Kick-off: folding camera drone for beginners

Our customer is a brand that sells online to first-time flyers and as gifts. It needs a foldable camera quadcopter drone that arrives ready to fly, survives the parcel chain and isn't sent back after the first crash. Plan for 200,000 a year. The shelf price is 39 euros, which leaves about 11 euros for the aircraft with its battery. Processes and suppliers are open.

What the buyer will judge:

- Folded, with guards off and propellers not counted, it goes into a pouch with 140 × 90 × 62 mm inside.
- Ready to fly, guards on, it weighs under 100 g.
- It hovers for 0.13 h (just under 8 minutes) on a charge, from a 3.7 V supply at an average of 10.5 W.
- It flies outdoors in calm, dry weather and holds its height by itself. With half the charge used, full throttle must still lift 1.25 times the take-off weight.
- It sends live 640 × 480 video to a phone. The camera can be aimed by hand from level to at least 40° down.

What it must work with: our present 2.4 GHz handset, and the 5 V USB micro-B charging lead that we already pack.

What drives returns: beginners fly into walls, so the propellers need shielding, and the shields must come off without tools. The buyer must be able to change a broken propeller with a small screwdriver. The battery comes out for charging and must not reach its contacts the wrong way round. In its retail box the product must take a 1 m drop on every face and still fly.

It is sold as a toy, so EN 71-1 and EN IEC 62115 apply.

The designer's answer:

**What the pouch, the scales and the clock ask for**

Hovering for 0.13 h at 10.5 W takes 1.37 Wh. A single 0.42 Ah cell holds 0.42 × 3.7 = 1.55 Wh, enough for 0.148 h. I budget 84 g with guards, so the weight is 0.82 N and each rotor hovers at 0.21 N. For control I want 0.36 N per rotor on a fresh cell.

For a given lift, the ideal power is inversely proportional to propeller diameter. Hover time therefore asks for large propellers, and the pouch asks for small everything. That conflict sets the layout.

**Getting four long arms past each other**

| Choice | Option | Worked at the limits | Verdict |
|---|---|---|---|
| Frame | Fixed arms | About 195 × 172 mm against 140 × 90 | Out |
| Frame | Short arms folding end to end | With the hinges 74 apart, (74 − 20.4)/2 = 27 mm of reach, so propellers of 93 mm at most; about 13.6 W and 0.114 h | Out at this hinge spacing |
| Frame | Long arms side by side on one level | 2 × (18 hull + 12 arm + 20.4 pod) = 101 mm wide | Out |
| Frame | Long arms on two levels | 80 mm wide | Chosen |
| Motor | Standing in the pod | 16 + 3 pinion + 1.7 walls = 20.7 mm against a 15.5 pod; two levels add 10.4 mm, so 66 mm folded | Out |
| Motor | Lying in the arm | Pod stays 15.5 high | Chosen |
| Motor type | Brushless | Each needs a three-phase controller | Out on cost |
| Motor type | Brushed coreless | One transistor switch each | Chosen |

The front arms' undersides lie 32 mm above the floor and the rear ones' 7 mm. A rear hub's top is at 30.4, so it passes 1.6 mm under a front arm. The front arms swing 115° rearward and the rear ones 120° forward, until wall ends stop them.

The high front arms need 32 mm legs. These fold up under the arms, between the two levels. At the back the aircraft stands on the battery bay's walls.

**Turning a 124 mm propeller with a 7 mm motor**

At full throttle a rotor takes about 3.4 mN·m at 7,400 rpm. A 7 × 16 motor of 60,000 rpm at 3.7 V gives 3.7 V / 6,283 rad/s = 0.59 mN·m per ampere. Driven directly it would need 5.8 A, but it stalls at 3.7/0.8 = 4.6 A.

A nine-tooth pinion on a 48-tooth crown gear gives 5.33:1. The motor then needs 0.64 mN·m, about 1.1 A before losses; I allow 1.4 A. At that current it still turns (3.7 − 1.12)/3.7 × 60,000 = 41,800 rpm, or 7,800 at the rotor.

The pinion works from below. Tooth force and lift both press the gear's hub up against the lower bush, so one face sets the mesh. The 1.5 mm shaft runs in two flanged bronze bushes.

**Hinges that hold in flight and give in a crash**

Each arm ends in a 12 mm drum on a hollow 5.4 mm journal of the lower shell. A boss of the upper shell nests inside, and a screw joins the shells without pinching the drum. A moulded finger clicks over a hump at each end of the swing and holds 35 mN·m. The rotor's reaction is at most 6 mN·m. At a front guard's tip, 144 mm from the hinge, 35/144 = 0.24 N folds the arm.

**Propellers and guards**

Each blade turns freely on a 3.2 mm post between two hub plates and swings back when it strikes something. A blade of about 0.6 g centred 27 mm out pulls 0.0006 × 775² × 0.027 = 10 N, so the cap supports the posts' upper ends. Two screws from above release both blades.

Each guard snaps round its pod. Its crossbar stays more than 7 mm outside the blade tips.

**Current, leads and the battery**

The controller limits each motor to 2.3 A. With 0.4 A for electronics the peak is 9.6 A; the cell gives 25 × 0.42 = 10.5 A and the battery plug carries 12 A. If one motor stays at its limit for 0.5 s it counts as blocked, and all four are switched off.

Two leads run inside each arm, through a slot in the drum and a slack loop, to a plug on the flight board. That board carries the gyro, barometer and receiver.

The battery's lid slides on four rails, and a tongue holds it with 5 N. Ribs stop a pack that is upside down, and ears stop one that comes tail first.

**Aiming the camera**

The camera housing turns on two trunnions, braked by O-rings. Its cable spout runs in a window of the hull, whose sill and lintel stop it at level and at 45° down.

**Materials and processes at 200,000 a year**

Moulding spreads the tool cost and puts snaps, bosses and detents in the same shot. It asks for draft (mostly 0.6° to 1°), thin even walls and few slides.

| Pieces | Material | Process |
|---|---|---|
| Two shells, button, two camera supports, four arm covers, two legs, battery tray and lid | PP, walls about 0.8 | Injection moulding |
| Four arms, four guards, camera housing | ABS | Injection moulding |
| Eight blades, eight hub halves, four pinions | PA6 | Injection moulding |
| Four crown gears | Acetal | Injection moulding |
| Light strip | PC | Injection moulding |
| Four rotor shafts | Stainless steel 420 | Cold headed, knurled, hardened, ground |
| Two leg pins | C10C steel, nickel plated | Cut from wire, chamfered, knurled |
| Three circuit boards | FR4 | Etched, reflowed |
| Foam pads | Foam | Die cut |

PP keeps the large shells light and tough. ABS is stiffer, which the gear mesh and the arms need. Motors, bushes, cell, camera, video module, connectors, O-rings and 36 tapping screws are bought.

**Putting it together and opening it again**

1. Press in the bushes, press the gear on its shaft, push the shaft up through the bushes, and press on the lower hub half over a 0.08 mm feeler.
2. Lay in the motor and its leads, then screw on the cover, at the front with its leg already pinned on.
3. Fit camera, video module, boards and light strip to the lower shell.
4. Set the arms on their journals and press in the plugs.
5. Press the power button on its switch, then close the upper shell with six screws from below.
6. Fit blades, guards and battery.

Six screws open the body again. The leads lie in open slits, so a motor comes out of its arm with its plug on.

**Check against the brief**

The model doesn't yet have the changes required below before release: it still has the short guards, the 35 mN·m arm detent and the moulded pieces that haven't been lightened.

- Folded size: met, about 126 × 80 × 55.4 mm in a pouch of 140 × 90 × 62 mm. Loose blades stand out beyond the arms until pressed in.
- Mass under 100 g: not shown. The budget is 84 g, but summing the pieces gives an estimate of up to 96 g, and guards that cover the blades will add to it; the first set must be weighed with them on.
- Hover for 0.13 h at 3.7 V and 10.5 W: missed at the estimated 96 g, which draws 10.5 × (96/84)^1.5 = 12.8 W, and 1.55/12.8 = 0.121 h. At the 84 g budget it is 0.148 h by calculation; to be tested. Before release the moulded pieces must be lightened until the aircraft weighs 84 g with guards that cover the blades, which may cost crash strength. It isn't shown that walls already about 0.8 mm thick can lose those 12 g and the longer guards' weight as well: thinner ones must first be moulded and crashed.
- Lift at half charge: I expect 0.3 N a rotor. That is 1.2/0.82 = 1.46 times the weight, or 1.27 at 96 g; to be tested. This is a calm-air aircraft.
- Height hold: barometer fitted; to be tested.
- Video and aim: aim met, 45° down where 40° is asked. A 640 × 480 camera and a Wi-Fi module are fitted; the link to the phone is to be tested.
- Handset and charging lead: the battery board takes a USB micro-B socket, which suits the lead. The receiver has still to be specified to the handset's radio protocol; pairing to be tested. At 200 mA a charge takes over two hours.
- Shielding: missed ahead and astern. At the sides the guards lead the blades by about 6 mm, but the blades reach 137 mm fore and aft of centre and the guards only about 120. There the hinged blades must take the knock, and can strike a finger or face. Before release the guards must reach round the blades, past 137 mm; half-charge lift allows 1.2/(1.25 × 9.81) = 0.098 kg, only 2 g above the 96 g estimate.
- Guards off without tools: each has a snap clip and a thumb tab, but the pull that frees it isn't shown and must be measured.
- Blades changed with a screwdriver: met, two cross-recess screws a propeller.
- Battery the wrong way round: met. The lid and the tail ears are 29.8 mm wide and the bay's ribs 27.7 mm apart, so a wrong pack stops about 30 mm short of the contacts.
- 1 m boxed drop: to be tested. A 15 g pack leaves its latch at 5/0.015 = 330 m/s², so the box must back it up.
- EN 71-1 and EN IEC 62115: to be tested.
- Cost: not costed; a priced parts list must be held against the 11 euros before release. Brushed motors, one cell, moulded snaps and hand-set tilt serve it.
- Arms in flight: not acceptable yet. A light touch on a guard's tip folds an arm in flight, and the aircraft can fall on someone. Before release the open arms need a stronger detent that still gives before an arm breaks, tested with a guard meeting a wall in flight; folding gets stiffer.

design.py (build123d, millimetres) builds the pieces and their assembly, and ends with product, the parts list, where each made piece names the folder of its shop programs. Its other words: bodies: what moves as one, the first standing still; joins: how the copies of a body hold; joints: a tree, each at 0 in the pose drawn; holds_by: the pair that keeps a setting, or hand, or load; stops: copies that meet at the end of a range; couples: gears, screws, belts and cables; followers: pushed along until they touch; cables: drawn only; order: each copy with the way it comes from, and how far; show: about six seconds of the product at work; comes_out: pulls right out; limbs: a latch, tab or flap that bends as part of its piece; yearly: how many are made in a year; spec: the ratings, loads, sizes and flows of such a product; drives: what moves each axis; tools: tool points with their payload; balances: it walks, flies, swims or balances. Part 1 of 3:

FILE: design.py
"""Folding camera quadcopter. The nose points to -y; +x is the aircraft's own left."""

import functools
import math

from build123d import *


WALL, ARM_WALL, CAMERA_WALL = 0.8, 0.9, 1.2  # shells, covers and legs in PP; arms and camera housing in ABS
DRAFT, FINE_DRAFT, SHUT_DRAFT = 1, 0.6, 3  # outer walls; ribs, bosses and bores; notches where steel shuts on steel
SCREW, SCREW_L, PILOT, CLEAR, HEAD_ROOM, BOSS_D = 1.4, 4, 1.1, 1.6, 3, 3  # tapping screw 1.4 x 4 and its holes
SHELL_SCREW, SHELL_SCREW_L, SHELL_PILOT, SHELL_CLEAR, SHELL_HEAD_ROOM, SHELL_BOSS_D = 1.7, 6, 1.35, 1.9, 3.6, 3.5  # tapping screw 1.7 x 6
SCREW_FLOOR = 1  # plastic under a screw's head

# ---- Layout
ARM_SWEEP = 30  # open arms, from the cross axis
FRONT_ROTOR, REAR_ROTOR = (84, -75), (85.5, 75)
FRONT_Z, REAR_Z = 32, 7  # undersides of the arms
FRONT_HINGE_AT, REAR_HINGE_AT = (-70, 0), (-73.3, -5)  # along and across the left arm, from its rotor
FRONT_FOLD, REAR_FOLD = 115, 120

# ---- Arm: x runs outward through the rotor axis, z up from the underside
ARM_W, ARM_H, ARM_EDGE = 12, 13.8, 0.5
STEP_X, RAMP_X, RAMP_R = (-58, -56.2), (-60.5, -56), 2.5  # where the root steps down on top and ramps up beneath
DRUM_R, DRUM_Z = 6, (5.6, 12)
POD_R, POD_SHOULDER, POD_CROWN_R, POD_TOP = 10.2, 14.1, 8.6, 15.5
POD_SEAM, COVER_STEP_X, COVER_STEP_LEAN, COVER_PLAY = 4.2, -13.6, 0.4, 0.1  # the seam between the pod and its cover
WELL_D, WELL_Z = 8, 14  # recess under the propeller hub
BAND_R, BAND_TOP, BAND_ANGLE, BAND_NOTCH = 11.1, 9, 52, 6.4
RIB_D, RIB_R, RIB_TOP, RIB_ANGLE = 3.2, 9.6, 12.4, 33
VENT_D, VENT_X, VENT_PITCH, VENT_Y = 2.8, -18.6, 5.2, 3.1
EAR_X, EAR_Y, EAR_D, EAR_BOSS_TOP = -11, 6.8, 4.5, 10
LUG_REACH, LUG_W, LUG_H = 13, 3.6, 1.8  # keys the guard
ROOT_SCREW_X, ROOT_SCREW_SEAT = -50, 7.9
SADDLE_X = (-11.2, -21.2)  # the ribs that carry the motor
MOTOR_PAD, MOTOR_NIP = (8, 1), 0.04  # adhesive foam, squeezed 30%, keeps the can from turning; the cover's saddles nip it
LEAD_SLOT, LEAD_SLIT = (1.2, 2.6), 1  # the motor leads leave the drum's top by a slot, and are laid into it through a slit
WEB_T, WEB_KNEE_X, DRUM_RIBS = 1.2, -58, (65, 125, 170)  # a web and ribs tie the hinge sleeve to the arm
BRIDGE_Z, BRIDGE_T = 8.4, 1.4  # a shallow rib bridges the leads
JOURNAL_D, JOURNAL_PLAY, JOURNAL_SEAT, THRUST_D = 5.4, 0.15, 3.1, 7.2
HUMP_R, HUMP_H, CLICK, CLICK_RAMP = 0.3, 2, 0.85, 50  # detent of 35 mN m: a finger of the upper shell rides over a hump on the drum
FINGER_W, FINGER_T, FINGER_NOSE_R, FINGER_PLAY = 6, 1.3, 0.4, 0.05
BRACE_T, BRACE_PITCH, BRACE_Z = 0.7, 2.8, (46.5, 23.2)  # ribs at the front and rear fingers' roots make each a spring of 6 N/mm

# ---- Drive: a coreless motor lies in the arm and turns a crown gear from below. Lift and tooth force both hold the gear against the lower bush
MOTOR_D, MOTOR_L, MOTOR_SHAFT, MOTOR_SHAFT_L, MOTOR_NOSE = 7, 16, 1, 5, 2.5  # coreless motor 7 x 16
MOTOR_X, MOTOR_Z = -9.4, 5  # its front face and axis
MODULE, PINION_TEETH, CROWN_TEETH, PRESSURE_ANGLE, SHIFT, BACKLASH = 0.3, 9, 48, 20, 0.3, 0.12
PINION_X, PINION_L = -8.7, 3
CROWN_RIM, CROWN_WEB_Z, CROWN_HUB_D, CROWN_HUB_Z, SPOKES = (7.1, 8.1), (7.05, 7.95), 3.8, (4.6, 8.1), 6
SHAFT_D, SHAFT_TOP, SHAFT_HEAD, SHAFT_PLAY = 1.5, 21, (2.6, 0.7), 0.03  # the ground journal
GEAR_SEAT, HUB_SEAT, SHAFT_STEP = (1.6, 7.8), (1.3, 15.1), 0.2  # each knurled seat's diameter, and the height of its step: the hub's passes gear and bushes untouched
BUSH_D, BUSH_L, BUSH_FLANGE, TOWER_D = 3, 2.5, (4, 0.5), 4.8  # flanged sintered bush 1.5 x 3 x 2.5
TOWER_Z = CROWN_HUB_Z[1] + BUSH_FLANGE[1]
BUSH_GRIP, PINION_GRIP, GRIP = 0.03, 0.04, 0.06  # interference of the bushes, of the pinion, and of the other press fits
END_PLAY = 0.08  # the hub is pressed down on a feeler of this thickness; at rest the gear sinks by it, within its backlash

# ---- Guard: in the arm's coordinates
CLIP_PLAY, CLIP_WALL, CLIP_H, CLIP_HIGH, CLIP_CATCH, CLIP_END = 0.05, 1.5, 5.6, 7.5, 1, -6.2
CLIP_END_R, CLIP_RAMP = 2.5, (5.4, 7.2)  # the jaws' ends are rounded above; the clip's rim rises between these x
TONGUE_Z, TONGUE_R, TONGUE_Y, TONGUE_PLAY = (2.95, 4.15), 9.2, 8.3, 0.05  # a tongue in each jaw runs in a slot under the pod's seam, and keeps the guard level
RAIL_H, RAIL_ROOT_H, RAIL_W, RAIL_START = 3.4, 4.2, 1.8, -1.5
RAIL_CROTCH = (9, 1.4)  # where each rail blends into the clip, and the blend's radius
RAIL_PLAN = ((-20, 12), (50, 11.8), (69.6, 11))  # the rails' outer edge
RAIL_UNDER = ((49, 0), (56, 1.6), (63.4, 6.2), (68.4, 11.8), (72.2, 19))  # the sweep up to the crossbar
RAIL_OVER = ((48, RAIL_H), (54, 4.5), (61.2, 8.7), (66, 14), (69, 19))
GUARD_REACH, GUARD_TOP, GUARD_SHOULDER, CROSSBAR, CROSSBAR_L = 74.4, 23.3, 19, 2.4, 13.6
THUMB_TAB, THUMB_LIP = (18, 6, 1.3), (1.2, 0.7)  # reach, width, thickness; the lip at its end

# ---- Leg: origin on its pin
LEG_X, LEG_DROP, LEG_PIN, LEG_FOLD, LEG_STOWED = 2.6, 2.2, (1.5, 12), 93.5, 92  # it folds under the arm
LEG_TOP, LEG_FOOT = (-2.1, 5.5, 12.6), (-0.4, 2.9, 7.4)  # inner edge, back, width; the open side leans 3 degrees for its shut-off
LEG_KNURL, LEG_PIN_CHAMFER, LEG_PIN_PLAY = 7.6, 0.3, 0.2  # the pin's knurled middle is fast in the cover's lugs; the cheeks turn and spread on its ends
LEG_LUG, LEG_PLAY = (3.2, 1.9, 3.8), 0.1  # the lugs' radius, inner and outer face
LEG_CLICK, LEG_RIDGE_R, LEG_RIDGE_TOP = 0.55, 0.25, -1.5  # detent of 50 mN m: a ridge in each cheek drops into a groove of its lug, down and folded
LEG_CHEEK_ROOT = ((4.4, 4.5), (1.9, 3.2))  # the line that a cheek bends about, at the pin and at the foot

# ---- Propeller: z from the underside of the hub's lower plate
HUB_Z = 17.4  # above the arm's underside
HUB_L, HUB_W, HUB_CORNER, HUB_PLATE, HUB_GAP, HUB_CAP = 20, 7.6, 3, 1.2, 2.5, 2.3
HUB_BOSS = (5, HUB_Z - WELL_Z - BUSH_FLANGE[1] - END_PLAY)
HUB_PILLAR_D, HUB_POST_D, HUB_HOLE, HUB_RIM, HUB_RIB, POCKET_DEPTH = 4.4, 2.4, 2.6, 0.8, 0.7, 1.4
HUB_WELL = (2.8, 1.2)  # the two black screws lie sunk in the cap, so that a blade is changed from above
PIVOT_R, PIVOT_D, PIVOT_PLAY, PIVOT_SOCKET, ROOT_T, BLADE_FOLD = 6, 3.2, 0.2, 0.3, 2.35, 90  # the pivots inside the hub
ROOT = ((-3.2, -2.6, 2.4), (2.7, -4.7, 0.4), (4.6, -4.2, 1), (8, -0.7, 0.5))  # half of the blade's root, from its pivot
# radius; leading and trailing edge, each across and high; thickness
BLADE = ((9, 3.2, 0.1, -3.4, -0.1, 1.4), (17.5, 6.7, 2.3, -7, -1.3, 1), (19.7, 6.7, 2.3, -7.7, -1.6, 0.9), (63, 4.9, 0.5, -2.2, -0.4, 0.8))
TIP_R, TIP_CORNER, CAMBER, EDGE_T = 62, 1.6, 0.035, 0.25
FULLNESS = ((0, 0), (0.05, 0.65), (0.3, 1), (0.6, 0.9), (0.85, 0.62), (1, 0))  # share of the chord, and of the thickness over the edges'; it stays 0.6 thick to near the trailing edge so that it fills

# ---- Upper shell. Plans are half outlines of (x, y, corner radius), from the nose to the tail
EAVE_Z, EAVE_R = 47, 0.7
NOSE = ((16, -74.2, 4), (24.7, -66.8, 3))
SHOULDER = ((30.5, -28, 1.5), (18.3, -4, 4))
TAIL_X, TAIL_Y = 16.5, ((54, 45.5), (31, 50.3), (8, 50.8))  # height and place of the tail's face
# y; height of the ridge; the crease's x and height; the shoulder's height
ROOF = ((-78, 44.6, 17.5, 44.3, 43.9), (-66, 47.2, 17.6, 46.8, 46.1), (-54, 49.2, 17.7, 48.7, 47.9), (-42, 50.8, 17.3, 50, 49.1), (-30, 52, 16.8, 50.8, 49.9), (-18, 52.7, 16.3, 51.2, 50.3),
        (-6, 53, 15.8, 51.2, 50.3), (6, 52.8, 15.3, 50.9, 50), (18, 52.1, 14.9, 50.3, 49.4), (30, 51, 14.6, 49.4, 48.5), (42, 49.6, 14.2, 48.3, 47.4), (54, 47.9, 13.8, 47.1, 46.2))
CREASE_W = 1.3
PANEL, GROOVE = ((6, -31.4, 20), (14.8, -29.8, 5), (12.6, 43.5, 1.5)), (0.5, 0.25)  # the roof panel's outline; its groove's width and depth
HEAD_SEAM, WING_SEAM, DECK_Z = 44.2, 46.2, 12.5
WING_STEP, SEAM_DROP = (-38, -36), (-5, -2)  # where the seam rises over the arm and falls to the deck
REAR_EAR = ((15, 22.6, 0), (23, 21.2, 4), (28.6, 21.8, 2), (31.6, 38, 1.5), (15, 48.4, 0))
REAR_EAR_TOP = ((14, 27.4), (24, 24.2), (33, 23.7))  # x and height
BUTTON_AT, BUTTON_D, BUTTON_GAP, BUTTON_TOP = (0, -12.8), 8.6, 0.4, 52.7
BUTTON_FLANGE, BUTTON_PLAY, COLLAR_Z = (11, 0.8), 0.4, 50.5
BUTTON_RING = 6.4  # a fine groove round the button's middle
BUTTON_STEM, BUTTON_SOCKET = (5.1, 2.9), 2.8  # a tube that is pressed on the switch's plunger; its end stays clear of the housing over the switch's longest travel

# ---- Lower shell
CHIN_Z, TRAY_Z = 35.2, 37.5  # the head's underside, and the front hinge ears
BELLY_Z, KEEL_Z, BELLY_BREAK, BULKHEAD_Y = 10, 2.2, -20, 2.8  # the belly falls to the battery bay
HULL_STEP_Z, HULL_WAIST_Y = 20.6, -29
# z; the front wall's y; half widths at the front, the waist and the bulkhead
HULL = ((1, -44.2, 11, 13, 15.8), (BELLY_Z, -46.3, 15.4, 15.4, 16.6), (14, -47.2, 17.3, 17.3, 17.7), (HULL_STEP_Z - 0.3, -48.4, 17.7, 17.5, 18),
        (HULL_STEP_Z, -48.7, 18, 17.8, 18.25), (47, -53.5, 18.5, 18.3, 18.75))
FRONT_WALL_END = -29  # the side wall stops the folded front arm here
NOSE_SCREW, NOSE_SCREW_SEAT = (20.6, -61), 38.6
STRIP_T, STRIP_END, STRIP_PROFILE = 1.8, -65.5, ((14.5, 41.1, 2), (17.5, 39.3, 2), (23.9, 39.3, 2.2))  # the light strip's lower edge: x, height, radius
NOSE_RIB_X, STRIP_PEG, STRIP_TAB = 9, (-70.2, 1.5), (3.8, 1.2)
BAY_X, SKID_Y = 15.2, (32, 49)  # the battery bay's walls; their skids make the folded height of 55
BAY_RAILS_Y, BAY_RAIL, RAIL_RAMP = (14, 40), (11, 1.45, 1.5), (3, 0.9)  # length, reach, thickness; the lead-in at each rail's tail
LATCH_Y, LATCH_W, LATCH_T, LATCH_NOSE, LATCH_CATCH, LATCH_SLOT = (33, 45), 6, 1.6, 2.7, 0.6, 1  # a tongue in the deck holds the battery with 5 N
LATCH_FLANK, RIB_T, DECK_RIB_H = 58, 0.7, 3  # the nose's holding flank; ribs keep the deck stiff round the tongue

# ---- Camera: origin on the tilt axis
CAMERA_AT, CAMERA_TILT = (0, -57, 20.4), 45  # it tilts down by hand
CAMERA_W, CAMERA_H, CAMERA_FRONT, CAMERA_BACK, CAMERA_CORNER = 20, 14.6, 11.3, 5.8, 2.2
BEZEL, LENS_RING_D, LENS_D = (13.8, 10.4, 0.8), 10.2, 7  # recess in the face: width, height, depth
SENSOR, SENSOR_POCKET, LENS_L, CAMERA_SCREW_X = (8, 3), (8.05, 2), 4, 7.05  # camera module, and the square pocket that keeps its horizon level
SPOUT, SPOUT_WALL = (10.8, 3.8, 12.8), 1  # passes the flat cable's end, 7.8 wide, and stops the tilt: width, height, reach
CHEEK_X, CHEEK_R = (10.3, 12.8), 6.6
KNOB_D, NECK_D, NECK_X, KNOB_END = 8.6, 6.6, (14.5, 16), 17.9
TRUNNION_D, TRUNNION_PLAY, TRUNNION_END = 4.5, 0.2, 14.2
TILT_RING, TILT_GROOVE = (3, 1), (12, 13.3)  # an O-ring on each trunnion, squeezed 15% in the support, keeps the tilt
CHEEK_TAB_AT, CHEEK_TAB_T = (10.8, 12.4), 1.2

# ---- Boards and battery
BOARD_T = 0.8
FLIGHT_BOARD, FLIGHT_Z = (-14.4, 14.4, -22.4, 35), 17  # x from, to; y from, to
FLIGHT_SCREWS, BOARD_HOLE = tuple((side * 11.6, y) for y in (-19.6, 32.3) for side in (1, -1)), 1.6
BAROMETER_AT, BAROMETER, PAD_CORNER = (-9.2, 12.4), (2.5, 2, 0.95), 1
BAROMETER_PAD, BAROMETER_ROOM, BAROMETER_COVER = (10.2, 2), (4.2, 0.5), (7, 1)  # a collar of open-cell foam on the board, and a cover on it: nothing touches the sensor's port
LEAD_PITCH, LEAD_SOCKET = 1.2, (1.8, -2.5, 2, 1.4)  # Pico-EZmate: width beyond the pitches, mouth, back and height
LEAD_PLUG_H, LEAD_PLUG_GRIP = 1.25, 0.02
MOTOR_SOCKETS = [(side * 10.3, y, turn) for y, turn in ((-14.2, 0), (27, 180)) for side in (1, -1)]  # place and turn; unturned, the leads leave ahead
VIDEO_SOCKET, LIGHT_SOCKET = (-4.4, -19.3, 0), (4.4, -19.3, 0)
PAD_PITCH, LIGHT_PAD_X = 2.2, 3  # the leads' holes in the light board and the video module
LIGHT_BOARD, LIGHT_BOARD_AT, LED_X, LIGHT_NOTCH = (41, 6.8), (0, -64.8, 40.6), 17.5, (1.2, 1.2)
VIDEO, VIDEO_AT, VIDEO_Z, VIDEO_HOLES = (22, 18, 3), (0, -32.6), 15.2, ((-8.8, -6.8), (8.8, 6.8))  # Wi-Fi video module
SWITCH_W, SWITCH_H, SWITCH_BODY_H, SWITCH_BUTTON_D, SWITCH_TRAVEL = 6, 7, 3.5, 3.5, 0.25  # tactile switch 6 x 6 x 7
PLUG_X, PLUG_Z, PLUG_BODY, PLUG_PITCH, PLUG_BLADE = -6, 7.2, (7.5, 3.2), 3, (0.8, 2.8, 6.4)  # blades as tabs 2.8 x 0.8
SOCKET, SOCKET_FUNNEL, PLUG_POCKET_PLAY = (7, 6, 4.4), 0.5, 0.05
BATTERY_AT, BATTERY = (0, 2.85, KEEL_Z), (27.2, 47.8, 8.4)  # the tray's front face and size
LID_W, LID_POCKET = 29.8, (5.4, 3, 0.7)  # the lid overhangs the tray and runs on the bay's rails; the latch drops into its pocket
LID_SKIRT, WELD_SHEAR = 1, 0.2  # the skirt is this much wider than the tray's mouth, a side, and melts into it as a shear joint
KEY_EAR = (46, 6)  # place and depth of the tray's tail ears, which stop a pack that is offered tail first
CELL, CELL_Y, CELL_PAD = (25, 35, 6.5), 29.3, (14, 1.5)  # pouch cell with its protection board, and the foam that keeps it still and lets it swell
CELL_BOARD, CELL_BOARD_AT, CHARGE_X, CHARGE_WINDOW = (25.3, 10), (0, 5.9, 2), 6, (8.4, 3.4)  # USB micro-B socket
CHARGE_NOTCH = (9, 0.7)  # width and depth: the socket's flared mouth reaches below the board's face, and lies in this notch
CELL_PADS, THERMISTOR_PAD, LID_POST = ((-11, 3.4), (11, 3.4)), (-3.9, 3.9), (11.7, 3.5, 1.7)  # on the board; the lid's posts hold it down
LEAD_D, POWER_LEAD_D, LEAD_BEND = 0.6, 1.2, 2  # 28 and 22 AWG; the bend before a plug


def slope(degrees):
    return math.tan(math.radians(degrees))


def polar(r, degrees, about=(0, 0)):
    return about[0] + r * math.cos(math.radians(degrees)), about[1] + r * math.sin(math.radians(degrees))


def both_sides(half):
    """A half outline and its mirror image about x = 0."""
    return [*half, *((-p[0], *p[1:]) for p in reversed(half))]


def both_flanks(half):
    """A half outline and its mirror image about y = 0."""
    return [*half, *((p[0], -p[1], *p[2:]) for p in reversed(half))]


def plan(points, z=0, inset=0, on=Plane.XY):
    """A face through (x, y) or (x, y, corner radius), z above the plane, moved in by inset."""
    spots = [Vector(p[0], p[1], z) for p in points]
    hand = math.copysign(1, sum(a.cross(b).Z for a, b in zip(spots, spots[1:] + spots[:1])))
    corners = []
    for k, spot in enumerate(spots):
        come, go = (spot - spots[k - 1]).normalized(), (spots[(k + 1) % len(spots)] - spot).normalized()
        turn = math.atan2(come.cross(go).Z, come.dot(go))
        left = Vector(0, 0, 1).cross(come + go).normalized()
        spot = spot + left * (hand * inset / math.cos(turn / 2))
        if len(points[k]) < 3 or not points[k][2]:
            corners.append([spot])
            continue
        r = max(points[k][2] - inset * hand * math.copysign(1, turn), 0.2)
        run = r * math.tan(abs(turn) / 2)
        corners.append([spot - come * run, spot + left * math.copysign(r / math.cos(turn / 2) - r, turn), spot + go * run])
    edges = []
    for corner, following in zip(corners, corners[1:] + corners[:1]):
        if len(corner) == 3:
            edges.append(Edge.make_three_point_arc(*corner))
        edges.append(Edge.make_line(corner[-1], following[0]))
    return on.location * Face(Wire(edges))


def rectangle(x0, x1, y0, y1, r=0):
    return [(x0, y0, r), (x1, y0, r), (x1, y1, r), (x0, y1, r)]


def through(*faces, ruled=True):
    return Solid.make_loft([face.outer_wire() for face in faces], ruled)


def block(points, z0, z1, draft=FINE_DRAFT, inset=0, on=Plane.XY):
    """The outline at z0, drawn out to z1 and narrowing by the draft."""
    return through(plan(points, z0, inset, on), plan(points, z1, inset + abs(z1 - z0) * slope(draft), on))


def post(at, d, z0, z1, draft=FINE_DRAFT, on=Plane.XY):
    """A boss or a core pin, d across at z0 and narrowing toward z1."""
    base = Plane(on.from_local_coords((at[0], at[1], z0)), x_dir=on.x_dir, z_dir=on.z_dir * math.copysign(1, z1 - z0))
    high = abs(z1 - z0)
    return Solid.make_cone(d / 2, d / 2 - high * slope(draft), high, base) if draft else Solid.make_cylinder(d / 2, high, base)


def turned(profile, at=(0, 0), on=Plane.XY):
    """A profile of (r, z) or (r, z, corner radius) revolved about z."""
    return on.location * Pos(*at) * Solid.revolve(plan(profile, on=Plane.XZ), 360, Axis.Z)


def across_x(profile, half=60):
    """A profile of (y, z) drawn out along x."""
    return block(profile, -half, half, 0, on=Plane.YZ)


def across_y(profile, half=30):
    """A profile of (x, z) drawn out along y."""
    return block(profile, -half, half, 0, on=Plane.XZ)


def vee(tip, way, r, base):
    """A detent's ridge on the x axis: its round crest lies at x = tip and points toward way, its flanks end at x = base."""
    apex = tip + way * r * (1 / math.cos(math.radians(CLICK_RAMP)) - 1)
    half = abs(apex - base) / slope(CLICK_RAMP)
    return [(base, -half), (apex, 0, r), (base, half)]


def pair(*shapes, about=Plane.YZ):
    return [*shapes, *(shape.mirror(about) for shape in shapes)]


def arm_place(front, side):
    """Where an open arm's coordinates lie; side is 1 on the left and -1 on the right."""
    (x, y), sweep = (FRONT_ROTOR, -ARM_SWEEP) if front else (REAR_ROTOR, ARM_SWEEP)
    return Location((side * x, y, FRONT_Z if front else REAR_Z), (0, 0, sweep if side > 0 else 180 - sweep))


def spot(place, *point):
    return tuple((place * Pos(*point)).position)


FRONT_HINGE = spot(arm_place(True, 1), *FRONT_HINGE_AT)[:2]
REAR_HINGE = spot(arm_place(False, 1), *REAR_HINGE_AT)[:2]


# ---------------------------------------------------------------- Outer forms
@functools.cache
def under_roof(drop=0):
    """All that lies under the crowned roof with its two creases, lowered by drop."""
    sections = []
    for y, ridge, x, crease, shoulder in ROOF:
        flank = [(x, y, crease - drop), (x + CREASE_W, y, shoulder - drop), (36, y, shoulder - drop - 0.4), (36, y, 0)]
        points = flank + [(-p[0], *p[1:]) for p in reversed(flank)]
        sections.append(Wire([*(Edge.make_line(a, b) for a, b in zip(points, points[1:])), Edge.make_three_point_arc(points[-1], (0, y, ridge - drop), points[0])]))
    return Solid.make_loft(sections)


def canopy_walls(inset=0):
    return through(*(plan(both_sides([*NOSE, *SHOULDER, (TAIL_X, y, 1.5)]), z, inset + (z - EAVE_Z) * slope(DRAFT)) for z, y in TAIL_Y))


def vaulted(rows, inset=0):
    """The upper shell's walls under one smooth roof, with rounded eaves. A row is y, the ridge's height, and x and height of a place on the flank."""
    sections = []
    for y, ridge, x, flank in rows:
        edge = ridge - (ridge - flank) * (36 / x) ** 2
        points = [(36, y, edge), (36, y, 0), (-36, y, 0), (-36, y, edge)]
        sections.append(Wire([*(Edge.make_line(a, b) for a, b in zip(points, points[1:])), Edge.make_spline([points[-1], (0, y, ridge), points[0]])]))
    with BuildPart() as body:
        add(canopy_walls(inset))
        add(Solid.make_loft(sections), mode=Mode.INTERSECT)
        fillet(body.faces().sort_by(Axis.Z)[-1].edges(), EAVE_R)
    return body.solid()


def canopy():
    """The upper shell's body: the crown stands between two creases on the flat shoulders."""
    creases = [plan(both_sides([(x + 3 * CREASE_W, 3 * shoulder - 2 * crease), (x - 4 * CREASE_W, 5 * crease - 4 * shoulder), (x - 4 * CREASE_W, 60)]), -y, on=Plane.XZ) for y, _, x, crease, shoulder in ROOF]
    with BuildPart() as body:
        add(vaulted([row[:4] for row in ROOF], 0.15))
        add(through(*creases, ruled=False), mode=Mode.INTERSECT)
        add(vaulted([(y, shoulder + 0.1, x + CREASE_W, shoulder) for y, _, x, _, shoulder in ROOF]))
    return body.solid()


def canopy_room(inset):
    with BuildPart() as room:
        add(canopy_walls(inset))
        add(under_roof(inset), mode=Mode.INTERSECT)
    return room.solid()


@functools.cache
def rear_ear(inset=0):
    with BuildPart() as ear:
        add(block(REAR_EAR, DECK_Z - 1 - inset, 30, DRAFT, inset))
        add(across_y([(10, 0), (REAR_EAR_TOP[-1][0], 0), *((x, z - inset) for x, z in reversed(REAR_EAR_TOP))], 60), mode=Mode.INTERSECT)
    return ear.solid()


def under_seam():
    """All that lies below the seam between the shells."""
    return across_x([(-120, HEAD_SEAM), (WING_STEP[0], HEAD_SEAM), (WING_STEP[1], WING_SEAM), (SEAM_DROP[0], WING_SEAM), (SEAM_DROP[1], DECK_Z), (100, DECK_Z), (100, -40), (-120, -40)], 80)


@functools.cache
def hull(inset=0):
    """The lower shell's tub, or with inset the room in it."""
    with BuildPart() as body:
        loft([plan(both_sides([(front, y, 4), (waist, HULL_WAIST_Y), (back, BULKHEAD_Y + (z - DECK_Z + 2) * slope(DRAFT))]), z + inset * (z > WING_SEAM), inset * (1.12 if z <= BELLY_Z else 1.02))
              for z, y, front, waist, back in HULL if not (inset and z == HULL_STEP_Z)], ruled=True)
        add(across_x([(-70, BELLY_Z + inset), (BELLY_BREAK, BELLY_Z + inset, 12), (BULKHEAD_Y, KEEL_Z + inset), (10, KEEL_Z + inset), (10, -5), (-70, -5)]), mode=Mode.SUBTRACT)
    return body.solid()


def head_outline(chin=0, flank=0):
    """The head of the lower shell with its hinge ears: the nose set back by chin and the flanks by flank."""
    (x0, y0, r0), (x1, y1, r1) = NOSE
    hx, hy = FRONT_HINGE
    return both_sides([(x0 - 0.3 * chin, y0 + chin, r0), (x1 - flank, y1 + 0.5 * chin, r1), (27.6 - flank, -47.3, 6), (hx + 6.6 - 0.4 * flank, hy - 1, 5),
                       (hx + 4.2 - 0.3 * flank, hy + 6.3 - 0.3 * flank, 4), (14, hy + 7 - 0.3 * flank)])


@functools.cache
def head(inset=0):
    levels = ((CHIN_Z + inset, 5.6, 1.6), (TRAY_Z + 0.3 + inset / 2, 1.6, 1.2), (HEAD_SEAM - 2.6, 0.15, 0.5), (HEAD_SEAM + 0.5 + inset, -0.03, -0.1))
    return through(*(plan(head_outline(chin, flank), z, inset * (1.2 if z < TRAY_Z + 1 else 1)) for z, chin, flank in levels))


def arm_outline(front):
    """The beam and its root, which runs into the hinge drum."""
    hx, hy = FRONT_HINGE_AT if front else REAR_HINGE_AT
    half = ARM_W / 2
    root = [(RAMP_X[0] - 4, -half), (hx, 0.3 - half), (hx, half - 0.3), (RAMP_X[0] - 4, half)] if front else [(hx, -half), polar(DRUM_R - 0.3, 110, (hx, hy)), (RAMP_X[0], half)]
    return [(-5, half), (-5, -half), *root]


@functools.cache
def arm_body(front, inset=0):
    """An arm's outer form, or with inset the room in it."""
    half, lean = ARM_W / 2 - ARM_H * slope(FINE_DRAFT), POD_SHOULDER * slope(DRAFT if inset else FINE_DRAFT)
    with BuildPart() as body:
        add(block(arm_outline(front), -inset, ARM_H + 1, inset=inset))
        add(across_y([(-90, -3), (0, -3), (0, ARM_H - inset), (STEP_X[1] + inset / 2, ARM_H - inset), (STEP_X[0] + inset / 2, DRUM_Z[1] - inset), (-90, DRUM_Z[1] - inset)]), mode=Mode.INTERSECT)
        if not inset:
            add(pair(block([(half - ARM_EDGE - 1, ARM_H + 1), (half + 1, ARM_H - ARM_EDGE - 1), (half + 1, ARM_H + 1)], STEP_X[0], 0, 0, on=Plane.YZ), about=Plane.XZ), mode=Mode.SUBTRACT)
        add(post(FRONT_HINGE_AT if front else REAR_HINGE_AT, 2 * (DRUM_R - inset), DRUM_Z[0] - 1 - inset, DRUM_Z[1] - inset, DRAFT if inset else FINE_DRAFT))
        add(turned([(0, -inset), (POD_R - inset, -inset), (POD_R - lean - inset, POD_SHOULDER - inset, 1.1 - inset), (POD_CROWN_R - 0.8 * inset, POD_SHOULDER + 0.2 - inset),
                    (POD_CROWN_R - 0.4 - 0.8 * inset, POD_TOP - inset, 0.5), (0, POD_TOP - inset)]))
    return body.solid()


# ---------------------------------------------------------------- Body
HINGES = ((FRONT_HINGE, FRONT_Z), (REAR_HINGE, REAR_Z))
SHELL_SCREWS = [*((*at, z + DRUM_Z[0] + JOURNAL_SEAT) for at, z in HINGES), (*NOSE_SCREW, NOSE_SCREW_SEAT)]  # the left ones: x, y and the head's seat
VIDEO_SCREWS = [(VIDEO_AT[0] + x, VIDEO_AT[1] + y) for x, y in VIDEO_HOLES]
FINGER_R = DRUM_R + FINGER_PLAY  # from the hinge to the detent finger's nose


def front_arm_way():
    """The room that the left front arm swings in; its front edge is the open stop."""
    a, b = (spot(arm_place(True, 1), x, -ARM_W / 2)[:2] for x in (FRONT_HINGE_AT[0], RAMP_X[1] + 4))
    return block([a, b, (b[0], FRONT_WALL_END), (14.5, FRONT_WALL_END), (14.5, a[1])], TRAY_Z, WING_SEAM + 2, -SHUT_DRAFT)


def rear_arm_way():
    """The room that the left rear arm swings in; its two ends are the stops."""
    a, b = (spot(arm_place(False, 1), *p)[:2] for p in arm_outline(False)[-2:])
    x = REAR_HINGE[0] - REAR_HINGE_AT[1] - ARM_W / 2
    return block([(x, 18), (35, 18), (35, b[1]), b, a, (x, REAR_HINGE[1])], REAR_Z + DRUM_Z[1] + 0.3, DECK_Z - 1, -SHUT_DRAFT)


def detent_finger(at, z):
    """Hangs beside a drum, with a ridge toward it."""
    face, half = -FINGER_R - CLICK - 0.15, FINGER_W / 2
    outline = [(face - FINGER_T, -half), (face, -half), *vee(-FINGER_R, 1, FINGER_NOSE_R, face), (face, half), (face - FINGER_T, half)]
    return Pos(*at) * block(outline, z + DRUM_Z[0] + 0.2, 56, -FINE_DRAFT)


def shell_boss(x, y, seat):
    with BuildPart() as boss:
        add(post((x, y), SHELL_BOSS_D, seat + SCREW_FLOOR, seat + 16, -FINE_DRAFT))
        add(post((x, y), SHELL_PILOT, seat, seat + 17, 0), mode=Mode.SUBTRACT)
    return boss.solid()


def hinge_fittings(at, z):
    """The boss that nests in a journal, with the ribs that hold the drum down, and the detent finger."""
    seat, top = z + DRUM_Z[0] + JOURNAL_SEAT, z + DRUM_Z[1] + 0.08
    with BuildPart() as fittings:
        add(shell_boss(*at, seat))
        for turn in range(0, 360, 90):
            add(Pos(*at) * Rot(0, 0, turn) * block(rectangle(1.2, THRUST_D / 2 - 0.1, -0.35, 0.35), top, top + 10, -FINE_DRAFT))
        add(detent_finger(at, z))
    return fittings.part


@functools.cache
def make_upper_shell():
    with BuildPart(mode=Mode.PRIVATE) as inside:
        add(pair(*hinge_fittings(*HINGES[0]).solids(), shell_boss(*SHELL_SCREWS[2])))
        add(post(BUTTON_AT, BUTTON_FLANGE[0], COLLAR_Z, 56, -DRAFT))  # this collar keeps the button in
        light_top = LIGHT_BOARD_AT[2] + LIGHT_BOARD[1] / 2 + 0.1
        add(pair(block(rectangle(NOSE_RIB_X - 0.35, NOSE_RIB_X + 0.35, LIGHT_BOARD_AT[1] - 2, LIGHT_BOARD_AT[1] + 1.2), light_top, 50, -FINE_DRAFT)))  # holds the light board down
        reach, y = FRONT_HINGE[0] - FINGER_R - CLICK - FINGER_T / 2, FRONT_HINGE[1]
        add(block(rectangle(-reach, reach, y - BRACE_T / 2, y + BRACE_T / 2), BRACE_Z[0], 56, -FINE_DRAFT))  # from finger to finger
        add(under_roof(WALL / 2), mode=Mode.INTERSECT)
    with BuildPart(mode=Mode.PRIVATE) as ear_inside:
        add(hinge_fittings(*HINGES[1]))
        x, y = REAR_HINGE
        for middle in (y - BRACE_PITCH / 2, y + BRACE_PITCH / 2):  # from the finger to the boss
            add(block(rectangle(x - FINGER_R - CLICK - 0.2, x - 0.2, middle - BRACE_T / 2, middle + BRACE_T / 2), BRACE_Z[1], 30, -FINE_DRAFT))
        add(rear_ear(WALL / 2), mode=Mode.INTERSECT)
    with BuildPart(mode=Mode.PRIVATE) as finger_root:  # runs up the wall, so that it leaves the mould
        add(detent_finger(*HINGES[1]))
        add(canopy_room(WALL / 2), mode=Mode.INTERSECT)
    with BuildPart(mode=Mode.PRIVATE) as groove:
        add(block(both_sides(PANEL), 40, 56, 0))
        add(block(both_sides(PANEL), 40, 56, 0, GROOVE[0]), mode=Mode.SUBTRACT)
        add(under_roof(GROOVE[1]), mode=Mode.SUBTRACT)
    with BuildPart() as shell:
        add(canopy())
        add(pair(rear_ear()))
        add([canopy_room(WALL), *pair(rear_ear(WALL))], mode=Mode.SUBTRACT)
        add(under_seam(), mode=Mode.SUBTRACT)
        add(pair(rear_arm_way()), mode=Mode.SUBTRACT)
        add([*inside.solids(), *pair(*ear_inside.solids(), finger_root.solid())])
        add(groove.part, mode=Mode.SUBTRACT)
        add(post(BUTTON_AT, BUTTON_D + 2 * BUTTON_GAP, COLLAR_Z - 1, 56, 0), mode=Mode.SUBTRACT)
    return shell.part


def strip_notch(play=0):
    """The light strip seen from ahead: a bar that widens into an eye at each corner."""
    x = STRIP_PROFILE[-1][0]
    return block(both_sides([*STRIP_PROFILE, (x + 0.3, HEAD_SEAM + 1, 0)]), -STRIP_END, 80, 0, -play, Plane.XZ)


def camera_windows():
    """The openings in the front wall for the camera's spout and its supports' tabs; sill and lintel stop the tilt."""
    _, y, z = CAMERA_AT
    (z0, y0, *_), (z1, y1, *_) = HULL[-2:]
    lean = (y0 - y1) / (z1 - z0)
    lintel = (slope(CAMERA_TILT) * (y0 + WALL - y + lean * (z0 - z)) + SPOUT[1] / 2 / math.cos(math.radians(CAMERA_TILT))) / (1 + lean * slope(CAMERA_TILT))
    spout = rectangle(-SPOUT[0] / 2 - 0.3, SPOUT[0] / 2 + 0.3, z - SPOUT[1] / 2 - 0.02, z + lintel + 0.05)
    tab = rectangle(2 * CHEEK_TAB_AT[0] - CHEEK_X[1] - 0.15, CHEEK_X[1] + 0.15, z - CHEEK_TAB_T / 2 - 0.1, z + CHEEK_TAB_T / 2 + 0.15)
    return [block(spout, 46, 54, 0, on=Plane.XZ), *pair(block(tab, 46.4, 54, 0, on=Plane.XZ))]


RAIL_TOP = KEEL_Z + BATTERY[2] - 0.1  # the battery's lid lies on the rails


def rail_windows():
    """The deck is open above each rail, for the steel that forms it."""
    return pair(*(block(rectangle(BAY_X - BAY_RAIL[1] - 0.3, BAY_X + 0.02, y - BAY_RAIL[0] / 2 - 0.2, y + BAY_RAIL[0] / 2 + 0.2), RAIL_TOP, DECK_Z + 2, -SHUT_DRAFT) for y in BAY_RAILS_Y))


def rail_ramps():
    """What is cut from the rails' tails, to lead the lid up."""
    run, drop = RAIL_RAMP
    tails = [y + BAY_RAIL[0] / 2 + 0.1 for y in BAY_RAILS_Y]
    return pair(*(block([(y - run, RAIL_TOP), (y, RAIL_TOP - drop), (y + 0.06, RAIL_TOP)], BAY_X - BAY_RAIL[1] - 0.2, BAY_X, 0, on=Plane.YZ) for y in tails))


def bay_rail(y):
    """Carries the lid. The rib beneath it guides the tray, and stops a pack that is upside down."""
    (long, reach, thick), foot = BAY_RAIL, 0.3 if y > SKID_Y[0] else KEEL_Z + 0.3
    with BuildPart() as rail:
        add(block(rectangle(BAY_X - reach, BAY_X + 0.5, y - long / 2, y + long / 2), RAIL_TOP, RAIL_TOP - thick, SHUT_DRAFT))
        add(block(rectangle(BAY_X - reach + 0.1, BAY_X + 0.6, y - 0.45, y + 0.45), RAIL_TOP - thick + 0.1, foot))
    return rail.solid()


def plug_pocket(inset=0):
    """The room for the battery plug's body, or with inset the walls that back it."""
    (x, y, _), (wide, long) = PLUG_AT, (v / 2 + PLUG_POCKET_PLAY for v in PLUG_BODY)
    if inset:
        return block(rectangle(x - wide - inset, x + wide + inset, y - long - inset, BULKHEAD_Y, 0.5), DECK_Z - 0.2, KEEL_Z, -FINE_DRAFT)
    outline = rectangle(x - wide, x + wide, y - long, y + long + 0.3)
    return through(*(plan(outline, z, -grow) for z, grow in ((KEEL_Z, -0.03), (DECK_Z - 1, 0.07), (DECK_Z, 0.4))))


def latch_slot():
    half, (root, tip) = LATCH_W / 2, LATCH_Y
    return block(both_sides([(half, tip), (half, root), (half + LATCH_SLOT, root), (half + LATCH_SLOT, tip + LATCH_SLOT)]), DECK_Z - WALL - 0.2, DECK_Z + 2, 0)


def plug_notch():
    half = PLUG_PITCH / 2 + 1.1
    return block(rectangle(PLUG_X - half, PLUG_X + half, BULKHEAD_Y - 2, BULKHEAD_Y + 6.2), PLUG_Z - PLUG_BLADE[1] / 2 - 0.5, DECK_Z + 2, -SHUT_DRAFT)


@functools.cache
def make_lower_shell():
    tail_y, deck_under = TAIL_Y[-1][1] - 0.1, DECK_Z - WALL
    deck_grow = (DECK_Z - EAVE_Z) * slope(DRAFT)
    deck = both_sides([(SHOULDER[1][0] - 0.07, SEAM_DROP[1] - deck_grow), (TAIL_X, tail_y, 1.5)])
    lower_ear = [(BAY_X + 0.5, REAR_EAR[0][1]), (23.2, 21.2, 1), (31, 29, 6), *REAR_EAR[3:4], (BAY_X + 0.5, 48)]
    with BuildPart() as shell:
        add([hull(), head()])
        add(block(deck, DECK_Z, deck_under - 0.2, DRAFT, deck_grow))
        add(pair(block(lower_ear, DECK_Z, DECK_Z - 2.6, DRAFT)))
        add(pair(block([(BAY_X + 0.5, REAR_EAR[0][1]), *lower_ear[1:]], DECK_Z - 3, deck_under - 0.2, DRAFT, WALL + 0.2)), mode=Mode.SUBTRACT)
        with BuildPart(mode=Mode.PRIVATE) as bay_wall:
            add(block(rectangle(BAY_X, BAY_X + 1.1, BULKHEAD_Y - 0.5, tail_y + 0.4), deck_under, 0))
            add(across_x([(0, -1), (0, KEEL_Z), (SKID_Y[0] - 4, KEEL_Z), (SKID_Y[0], 0), (SKID_Y[1], 0), (tail_y + 1, KEEL_Z + 1), (tail_y + 1, -1)]), mode=Mode.SUBTRACT)
        add(pair(bay_wall.solid()))
        add([hull(WALL), head(WALL)], mode=Mode.SUBTRACT)
        add(under_seam(), mode=Mode.INTERSECT)
        add([strip_notch(0.05), *pair(front_arm_way())], mode=Mode.SUBTRACT)
        # Lips that locate the upper shell
        lip = [(SHOULDER[1][0] - 0.15, 3), (TAIL_X + 0.9, 21)]
        add(pair(block([(x - 0.3, y) for x, y in lip] + [(x - 1, y) for x, y in reversed(lip)], DECK_Z - 0.1, DECK_Z + 1.2)))
        add(block(rectangle(-11, 11, tail_y - 1, tail_y - 0.3), DECK_Z - 0.1, DECK_Z + 1.2))
        # Hinge journals and the nose posts; the upper shell's bosses nest in them
        for (at, z), floor in zip(HINGES, (CHIN_Z + WALL, DECK_Z)):
            add(pair(post(at, THRUST_D, floor - 0.4, z + DRUM_Z[0] - 0.05), post(at, JOURNAL_D, floor - 0.2, z + DRUM_Z[1] - 0.1)))
        add(pair(post(NOSE_SCREW, JOURNAL_D, CHIN_Z + 0.4, NOSE_SCREW_SEAT + SCREW_FLOOR + 1.4)))
        for (x, y, seat), under in zip(SHELL_SCREWS, (CHIN_Z, deck_under - 0.2, CHIN_Z)):
            nest = SHELL_BOSS_D + 0.2
            add(pair(turned([(0, under - 0.1), (SHELL_HEAD_ROOM / 2 + 0.06, under - 0.1), (SHELL_HEAD_ROOM / 2, seat), (SHELL_CLEAR / 2, seat), (SHELL_CLEAR / 2, seat + SCREW_FLOOR),
                             (nest / 2 - 0.03, seat + SCREW_FLOOR), (nest / 2 + 0.03, seat + 3.5), (0, seat + 3.5)], (x, y))), mode=Mode.SUBTRACT)
        # Ribs for the light board, with the pegs that carry the strip
        board_y, board_foot = LIGHT_BOARD_AT[1], LIGHT_BOARD_AT[2] - LIGHT_BOARD[1] / 2 + LIGHT_NOTCH[1]
        tab_z = HEAD_SEAM - STRIP_TAB[1]
        with BuildPart(mode=Mode.PRIVATE) as peg:
            add([post((NOSE_RIB_X, STRIP_PEG[0]), 2.5, CHIN_Z, tab_z), block(rectangle(NOSE_RIB_X - 0.45, NOSE_RIB_X + 0.45, STRIP_PEG[0], board_y + 2.5), CHIN_Z, tab_z - 0.6)])
            add(block(rectangle(0, 12, board_y - BOARD_T - 0.05, board_y + 0.05), board_foot, HEAD_SEAM, -FINE_DRAFT), mode=Mode.SUBTRACT)
            add(head(WALL / 2), mode=Mode.INTERSECT)
            add(post((NOSE_RIB_X, STRIP_PEG[0]), STRIP_PEG[1], tab_z - 0.2, HEAD_SEAM + 0.2, 3))
        add(pair(peg.solid()))
        # Posts for the flight board, the camera supports and the video module
        posts = [(x, y, DECK_Z - 0.3 if y > 0 else BELLY_Z - 0.7, FLIGHT_Z) for x, y in FLIGHT_SCREWS]
        posts += [(side * CHEEK_TAB_AT[0], CAMERA_AT[1] + CHEEK_TAB_AT[1], BELLY_Z + 0.4, CAMERA_AT[2] - CHEEK_TAB_T / 2) for side in (1, -1)]
        posts += [(x, y, BELLY_Z + 0.4, VIDEO_Z) for x, y in VIDEO_SCREWS]
        add([post((x, y), BOSS_D, top, foot, -FINE_DRAFT) for x, y, foot, top in posts])
        add([post((x, y), PILOT, top + 0.1, top - SCREW_L - 0.3, 0) for x, y, foot, top in posts], mode=Mode.SUBTRACT)
        add(camera_windows(), mode=Mode.SUBTRACT)
        # A cross rib carries the flight board under the power switch, and a pocket takes the battery's push off the plug's solder
        with BuildPart(mode=Mode.PRIVATE) as ribs:
            add(plug_pocket(WALL + 0.1))
            add(plug_pocket(), mode=Mode.SUBTRACT)
            y = BUTTON_AT[1]
            add(block(rectangle(-20, 20, y - RIB_T / 2, y + RIB_T / 2), FLIGHT_Z, KEEL_Z, -FINE_DRAFT))
            add(pair(across_y([(SWITCH_W / 2, FLIGHT_Z + 0.1), (21, FLIGHT_Z - 3.4), (21, FLIGHT_Z + 0.1)])), mode=Mode.SUBTRACT)
            add(hull(WALL / 2), mode=Mode.INTERSECT)
        add(ribs.part)
        # Battery rails, latch and plug opening
        add(pair(*(bay_rail(y) for y in BAY_RAILS_Y)))
        (root, tip), x, top = LATCH_Y, LATCH_W / 2 + LATCH_SLOT + 0.1, DECK_Z + DECK_RIB_H
        add(block(rectangle(-LATCH_W / 2, LATCH_W / 2, root - 2, tip), DECK_Z - 0.1, deck_under - 0.2 + LATCH_T, 0))
        post_x, post_y = FLIGHT_SCREWS[-2]
        add(block(rectangle(1 - post_x, post_x - 1, post_y - RIB_T / 2 - 0.05, post_y + RIB_T / 2 + 0.05), DECK_Z - 0.1, top))
        add(pair(block(rectangle(x, x + RIB_T + 0.1, post_y, tail_y - 0.6), DECK_Z - 0.1, top - 0.5)))
        nose, under = KEEL_Z + BATTERY[2] + WALL - LATCH_CATCH, deck_under - 0.2
        add(across_x([(tip, DECK_Z - 0.5), (tip, under), (tip - 1.5, nose), (tip - LATCH_NOSE + (under - nose) / slope(LATCH_FLANK), nose), (tip - LATCH_NOSE, under),
                      (tip - LATCH_NOSE, DECK_Z - 0.5)], LATCH_W / 2 - 1))
        add([*rail_windows(), *rail_ramps(), latch_slot(), plug_notch()], mode=Mode.SUBTRACT)
    return shell.part


def make_light_strip():
    with BuildPart() as strip:
        add(head())
        add(block(head_outline(), HEAD_SEAM + 1, CHIN_Z, -FINE_DRAFT, STRIP_T), mode=Mode.SUBTRACT)
        add(strip_notch(), mode=Mode.INTERSECT)
        add(block(rectangle(-40, 40, -90, -50), HEAD_SEAM, 50, 0), mode=Mode.SUBTRACT)
        half = STRIP_TAB[0] / 2
        tab = [(NOSE_RIB_X - half, NOSE[0][1] + 1), (NOSE_RIB_X + half, NOSE[0][1] + 1), (NOSE_RIB_X + half, STRIP_PEG[0] + half, 1.6), (NOSE_RIB_X - half, STRIP_PEG[0] + half, 1.6)]
        add(pair(block(tab, HEAD_SEAM, HEAD_SEAM - STRIP_TAB[1], DRAFT)))
        add(pair(post((NOSE_RIB_X, STRIP_PEG[0]), STRIP_PEG[1] + 0.15, 40, 46, 0)), mode=Mode.SUBTRACT)
    return strip.part


SWITCH_TOP = FLIGHT_Z + BOARD_T + SWITCH_H
FLANGE_UNDER = COLLAR_Z - BUTTON_PLAY - BUTTON_FLANGE[1] - SWITCH_TOP


def make_power_button():
    """z = 0 is the shoulder in the stem, which stands on the switch's plunger."""
    top, flange = BUTTON_TOP - SWITCH_TOP, FLANGE_UNDER + BUTTON_FLANGE[1]
    r, ring, rim, under = BUTTON_D / 2, BUTTON_RING / 2, BUTTON_FLANGE[0] / 2, FLANGE_UNDER
    (stem, bore), socket, lean = (d / 2 for d in BUTTON_STEM), (SWITCH_BUTTON_D - GRIP) / 2, top * slope(FINE_DRAFT)
    with BuildPart() as button:
        revolve(plan([(0, top - 1.1), (bore - lean, top - 1.1), (bore, 0), (socket, 0), (socket, 0.4 - BUTTON_SOCKET), (socket + 0.25, -BUTTON_SOCKET), (stem, -BUTTON_SOCKET),
                      (stem + lean, top - 1.1), (r - 0.85, top - 1.1), (r - 0.8, under), (rim, under), (rim - 0.02, flange), (r, flange),
                      (r - 0.05, top, 0.4), (ring + 0.25, top), (ring, top - 0.3), (ring - 0.25, top), (0, top)], on=Plane.XZ), Axis.Z)
    return button.part


# ---------------------------------------------------------------- Camera: y runs aft from the tilt axis, so Plane.XZ looks ahead
def camera_outline():
    return rectangle(-CAMERA_W / 2, CAMERA_W / 2, -CAMERA_H / 2, CAMERA_H / 2, CAMERA_CORNER)

def half_trunnions(side):
    """Each half of the housing has half of both trunnions, grooved for an O-ring; side is -1 ahead and 1 behind."""
    r, floor, root, (a, b) = TRUNNION_D / 2, TILT_RING[0] / 2, CAMERA_W / 2 - CAMERA_WALL / 2, TILT_GROOVE
    with BuildPart() as trunnion:
        add(turned([(0, root), (r, root), (r, a), (floor, a), (floor, b), (r - 0.35, b), (r - 0.6, TRUNNION_END), (0, TRUNNION_END)], on=Plane.YZ))
        add(block(rectangle(0, TRUNNION_END + 1, 0, side * TRUNNION_D), -TRUNNION_D, TRUNNION_D, 0), mode=Mode.INTERSECT)
    return pair(trunnion.solid())


LENS_SEAT = CAMERA_FRONT - 0.3 - LENS_L  # ahead of the tilt axis


def make_camera_front():
    face, recess = CAMERA_FRONT, CAMERA_FRONT - BEZEL[2]
    with BuildPart() as housing:
        add(block(camera_outline(), 0, face, DRAFT, on=Plane.XZ))
        fillet(housing.faces().sort_by(Axis.Y)[0].edges(), 0.5)
        add(block(camera_outline(), -0.1, recess - CAMERA_WALL, DRAFT, CAMERA_WALL, Plane.XZ), mode=Mode.SUBTRACT)
        add(block(rectangle(-BEZEL[0] / 2, BEZEL[0] / 2, -BEZEL[1] / 2, BEZEL[1] / 2, 1.6), face + 0.1, recess, 5, on=Plane.XZ), mode=Mode.SUBTRACT)
        add(post((0, 0), LENS_RING_D - 0.4, recess - 0.1, face - 0.15, 10, Plane.XZ))
        half, rim = SENSOR_POCKET[0] / 2, LENS_SEAT - SENSOR_POCKET[1]
        add(block(rectangle(-half, half, -half, half, 0.2), rim, recess - 0.2, -FINE_DRAFT, -CAMERA_WALL, Plane.XZ))  # the module is glued in this pocket
        add(pair(post((CAMERA_SCREW_X, 0), BOSS_D, 0, recess - 0.4, -FINE_DRAFT, Plane.XZ)))
        for x0, x1, foot in ((half + 0.5, CAMERA_SCREW_X, rim + 0.2), (CAMERA_SCREW_X, CAMERA_W / 2 - CAMERA_WALL / 2 - 0.1, 0)):  # tie the bosses to pocket and wall
            add(pair(block(rectangle(x0, x1, -1.2, 1.2), foot, recess - 0.4, -FINE_DRAFT, on=Plane.XZ)))
        add(through(*(plan(rectangle(-half, half, -half, half), y, -grow, Plane.XZ) for y, grow in ((LENS_SEAT, 0), (rim + 0.4, 0.02), (rim - 0.1, 0.25)))), mode=Mode.SUBTRACT)
        add(pair(post((CAMERA_SCREW_X, 0), PILOT, -0.1, SCREW_L + 1.5, 0, Plane.XZ)), mode=Mode.SUBTRACT)
        add(post((0, 0), LENS_D + 0.1, LENS_SEAT - 0.1, face + 1, -FINE_DRAFT, Plane.XZ), mode=Mode.SUBTRACT)
        add(half_trunnions(-1))
    return housing.part


def camera_back_body(inset=0):
    """Bevelled above and below, so that it clears the hull as it tilts."""
    levels = ((inset, 0, 0), (-2.4, 0.05, 0.05), (inset - CAMERA_BACK, 0.15, 2.6))
    return through(*(plan(rectangle(x - CAMERA_W / 2, CAMERA_W / 2 - x, z - CAMERA_H / 2, CAMERA_H / 2 - z, CAMERA_CORNER), y, inset * (1 + 0.2 * z / 2.6), Plane.XZ) for y, x, z in levels))


def make_camera_back():
    with BuildPart() as housing:
        add(camera_back_body())
        add(block(rectangle(-SPOUT[0] / 2, SPOUT[0] / 2, -SPOUT[1] / 2, SPOUT[1] / 2), 0.4 - CAMERA_BACK, -SPOUT[2], on=Plane.XZ))
        add(camera_back_body(CAMERA_WALL), mode=Mode.SUBTRACT)
        add(block(rectangle(-SPOUT[0] / 2, SPOUT[0] / 2, -SPOUT[1] / 2, SPOUT[1] / 2), -3, -SPOUT[2] - 0.1, inset=SPOUT_WALL, on=Plane.XZ), mode=Mode.SUBTRACT)
        add(pair(post((CAMERA_SCREW_X, 0), HEAD_ROOM + 2 * SPOUT_WALL, 0, 0.4 - CAMERA_BACK, -FINE_DRAFT, Plane.XZ)))  # screw wells
        add(pair(post((CAMERA_SCREW_X, 0), HEAD_ROOM, -SCREW_FLOOR, -CAMERA_BACK - 0.1, -FINE_DRAFT, Plane.XZ), post((CAMERA_SCREW_X, 0), CLEAR, 0.1, -2, 0, Plane.XZ)), mode=Mode.SUBTRACT)
        add(half_trunnions(1))
    return housing.part


def make_left_camera_support():
    inner, outer = CHEEK_X
    cheek = [(-CHEEK_R, -CHEEK_R, CHEEK_R - 0.3), (9.7, -CHEEK_R, 1), (8.2, 0), (7, CHEEK_R, 1), (-CHEEK_R, CHEEK_R, CHEEK_R - 0.3)]  # its rear edge leans on the hull under a knock
    (x, y), half = CHEEK_TAB_AT, outer - CHEEK_TAB_AT[0]
    with BuildPart() as support:
        add(block(cheek, inner, outer, 3, on=Plane.YZ))
        add(block(cheek, inner - 0.1, outer - 1, 3, WALL + 0.1, Plane.YZ), mode=Mode.SUBTRACT)
        (collar, head), bore = NECK_X, (TRUNNION_D + TRUNNION_PLAY) / 2
        add(turned([(0, inner), (bore + 1, inner), (bore + 1.05, outer - 0.5),
                    (KNOB_D / 2, outer - 0.5), (KNOB_D / 2 - 0.1, collar - 0.1, 0.3), (NECK_D / 2, collar), (NECK_D / 2, head), (KNOB_D / 2, head + 0.1, 0.3), (KNOB_D / 2 - 0.05, KNOB_END, 0.4), (0, KNOB_END)], on=Plane.YZ))
        add(turned([(0, inner), (bore + 0.3, inner), (bore + 0.02, inner + 0.5), (bore - 0.05, KNOB_END - 1), (0, KNOB_END - 1)], on=Plane.YZ), mode=Mode.SUBTRACT)
        tab = [(inner, 7.7), (outer - 0.1, 7.7), (outer - 0.1, y + half, 1.5), (x - half, y + half, 1.5), (x - half, 8.6), (inner, 8.6)]
        add(block(tab, -CHEEK_TAB_T / 2, CHEEK_TAB_T / 2, 0))  # passes into the hull and is screwed down there
        add(post(CHEEK_TAB_AT, CLEAR, -1, 1, 0), mode=Mode.SUBTRACT)
    return support.part


def make_right_camera_support():
    return mirror(make_left_camera_support(), Plane.YZ)


def make_camera_module():
    """It looks along z, the sensor below z = 0 and the lens barrel above; the flat cable leaves at the back."""
    with BuildPart() as module:
        with BuildSketch():
            Rectangle(SENSOR[0], SENSOR[0])
        extrude(amount=-SENSOR[1])
        revolve(plan([(0, 0), (LENS_D / 2, 0), (LENS_D / 2, LENS_L), (LENS_D / 2 - 0.4, LENS_L), (1.6, LENS_L - 0.7), (0.9, LENS_L - 0.35, 2), (0, LENS_L - 0.3)], on=Plane.XZ), Axis.Z)
    return module.part


# ---------------------------------------------------------------- Battery: y runs aft from the tray's front face
def battery_outline():
    return rectangle(-BATTERY[0] / 2, BATTERY[0] / 2, 0, BATTERY[1], 1.2)


def battery_windows():
    """For the power plug's blades and the charging lead."""
    board, z = CELL_BOARD_AT[2] + BOARD_T, PLUG_Z - KEEL_Z
    return [block(r, 1, -WALL - 0.2, 0, on=Plane.XZ) for r in (rectangle(PLUG_X - 2.8, PLUG_X + 2.8, z - 2, z + 2, 0.4),
                                                              rectangle(CHARGE_X - CHARGE_WINDOW[0] / 2, CHARGE_X + CHARGE_WINDOW[0] / 2, board - 0.3, board - 0.3 + CHARGE_WINDOW[1], 0.6))]


def make_battery_tray():
    high, (_, y, z) = BATTERY[2], CELL_BOARD_AT
    with BuildPart() as tray:
        add(block(battery_outline(), high, 0))
        fillet(tray.faces().sort_by(Axis.Z)[0].edges(), 0.6)
        add(block(battery_outline(), high + 0.1, WALL, inset=WALL), mode=Mode.SUBTRACT)
        add(pair(block(rectangle(LID_POST[0] - 0.4, BATTERY[0] / 2 - WALL / 2, 2, y), WALL - 0.1, z)))  # the board lies on these
        add(block(rectangle(-9.8, 9.8, y + CELL_BOARD[1] / 2 + 0.05, CELL_Y - CELL[1] / 2 - 0.05), WALL - 0.1, z + BOARD_T))
        add([block(rectangle(-8, 8, BATTERY[1] - k, BATTERY[1] - k + 1.2, 0.4), -0.1, 0.3, 20) for k in (4, 6.5, 9)], mode=Mode.SUBTRACT)  # thumb grip
        add(pair(block(rectangle(BATTERY[0] / 2 - WALL / 2, LID_W / 2, KEY_EAR[0] - 0.45, KEY_EAR[0] + 0.45), high, high - KEY_EAR[1])))
        add(battery_windows(), mode=Mode.SUBTRACT)
    return tray.part


def make_battery_lid():
    """z = 0 is its underside, which is welded to the tray's rim."""
    with BuildPart() as lid:
        add(block(rectangle(-LID_W / 2, LID_W / 2, 0, BATTERY[1], 0.4), 0, WALL, DRAFT))
        skirt = WALL - WELD_SHEAR
        add(through(*(plan(battery_outline(), z, inset) for z, inset in ((0, skirt), (0.4 - LID_SKIRT, skirt + 0.01), (-LID_SKIRT, WALL + 0.05)))))
        add(block(battery_outline(), 0, -LID_SKIRT - 0.1, -DRAFT, skirt + 0.9), mode=Mode.SUBTRACT)
        add(pair(post(LID_POST[:2], LID_POST[2], 0.1, CELL_BOARD_AT[2] + BOARD_T - BATTERY[2])))
        edge = LATCH_Y[1] - LATCH_NOSE - BATTERY_AT[1] + 0.05
        wide, long, deep = LID_POCKET
        pocket = rectangle(-wide / 2, wide / 2, edge, edge + long, 0.5)
        add(block(pocket, 0.1, 0.1 - deep, 20, -WALL))  # the pocket's floor keeps the cell covered
        add(block(pocket, WALL - deep, WALL + 0.1, -DRAFT), mode=Mode.SUBTRACT)
    return lid.part


def make_cell():
    with BuildPart() as cell:
        Box(*CELL, align=(Align.CENTER, Align.CENTER, Align.MIN))
        fillet(cell.edges().filter_by(Axis.Y), 1.8)
    return cell.part


def foam_pad(side, thick):
    with BuildPart() as pad:
        with BuildSketch():
            RectangleRounded(side, side, PAD_CORNER)
        extrude(amount=thick)
    return pad.part


def make_cell_pad():
    return foam_pad(*CELL_PAD)


def make_barometer_pad():
    with BuildPart() as collar:
        add(foam_pad(*BAROMETER_PAD))
        Hole(BAROMETER_ROOM[0] / 2)
    return collar.part


def make_barometer_cover():
    return foam_pad(*BAROMETER_COVER)


def make_motor_pad():
    return foam_pad(*MOTOR_PAD)
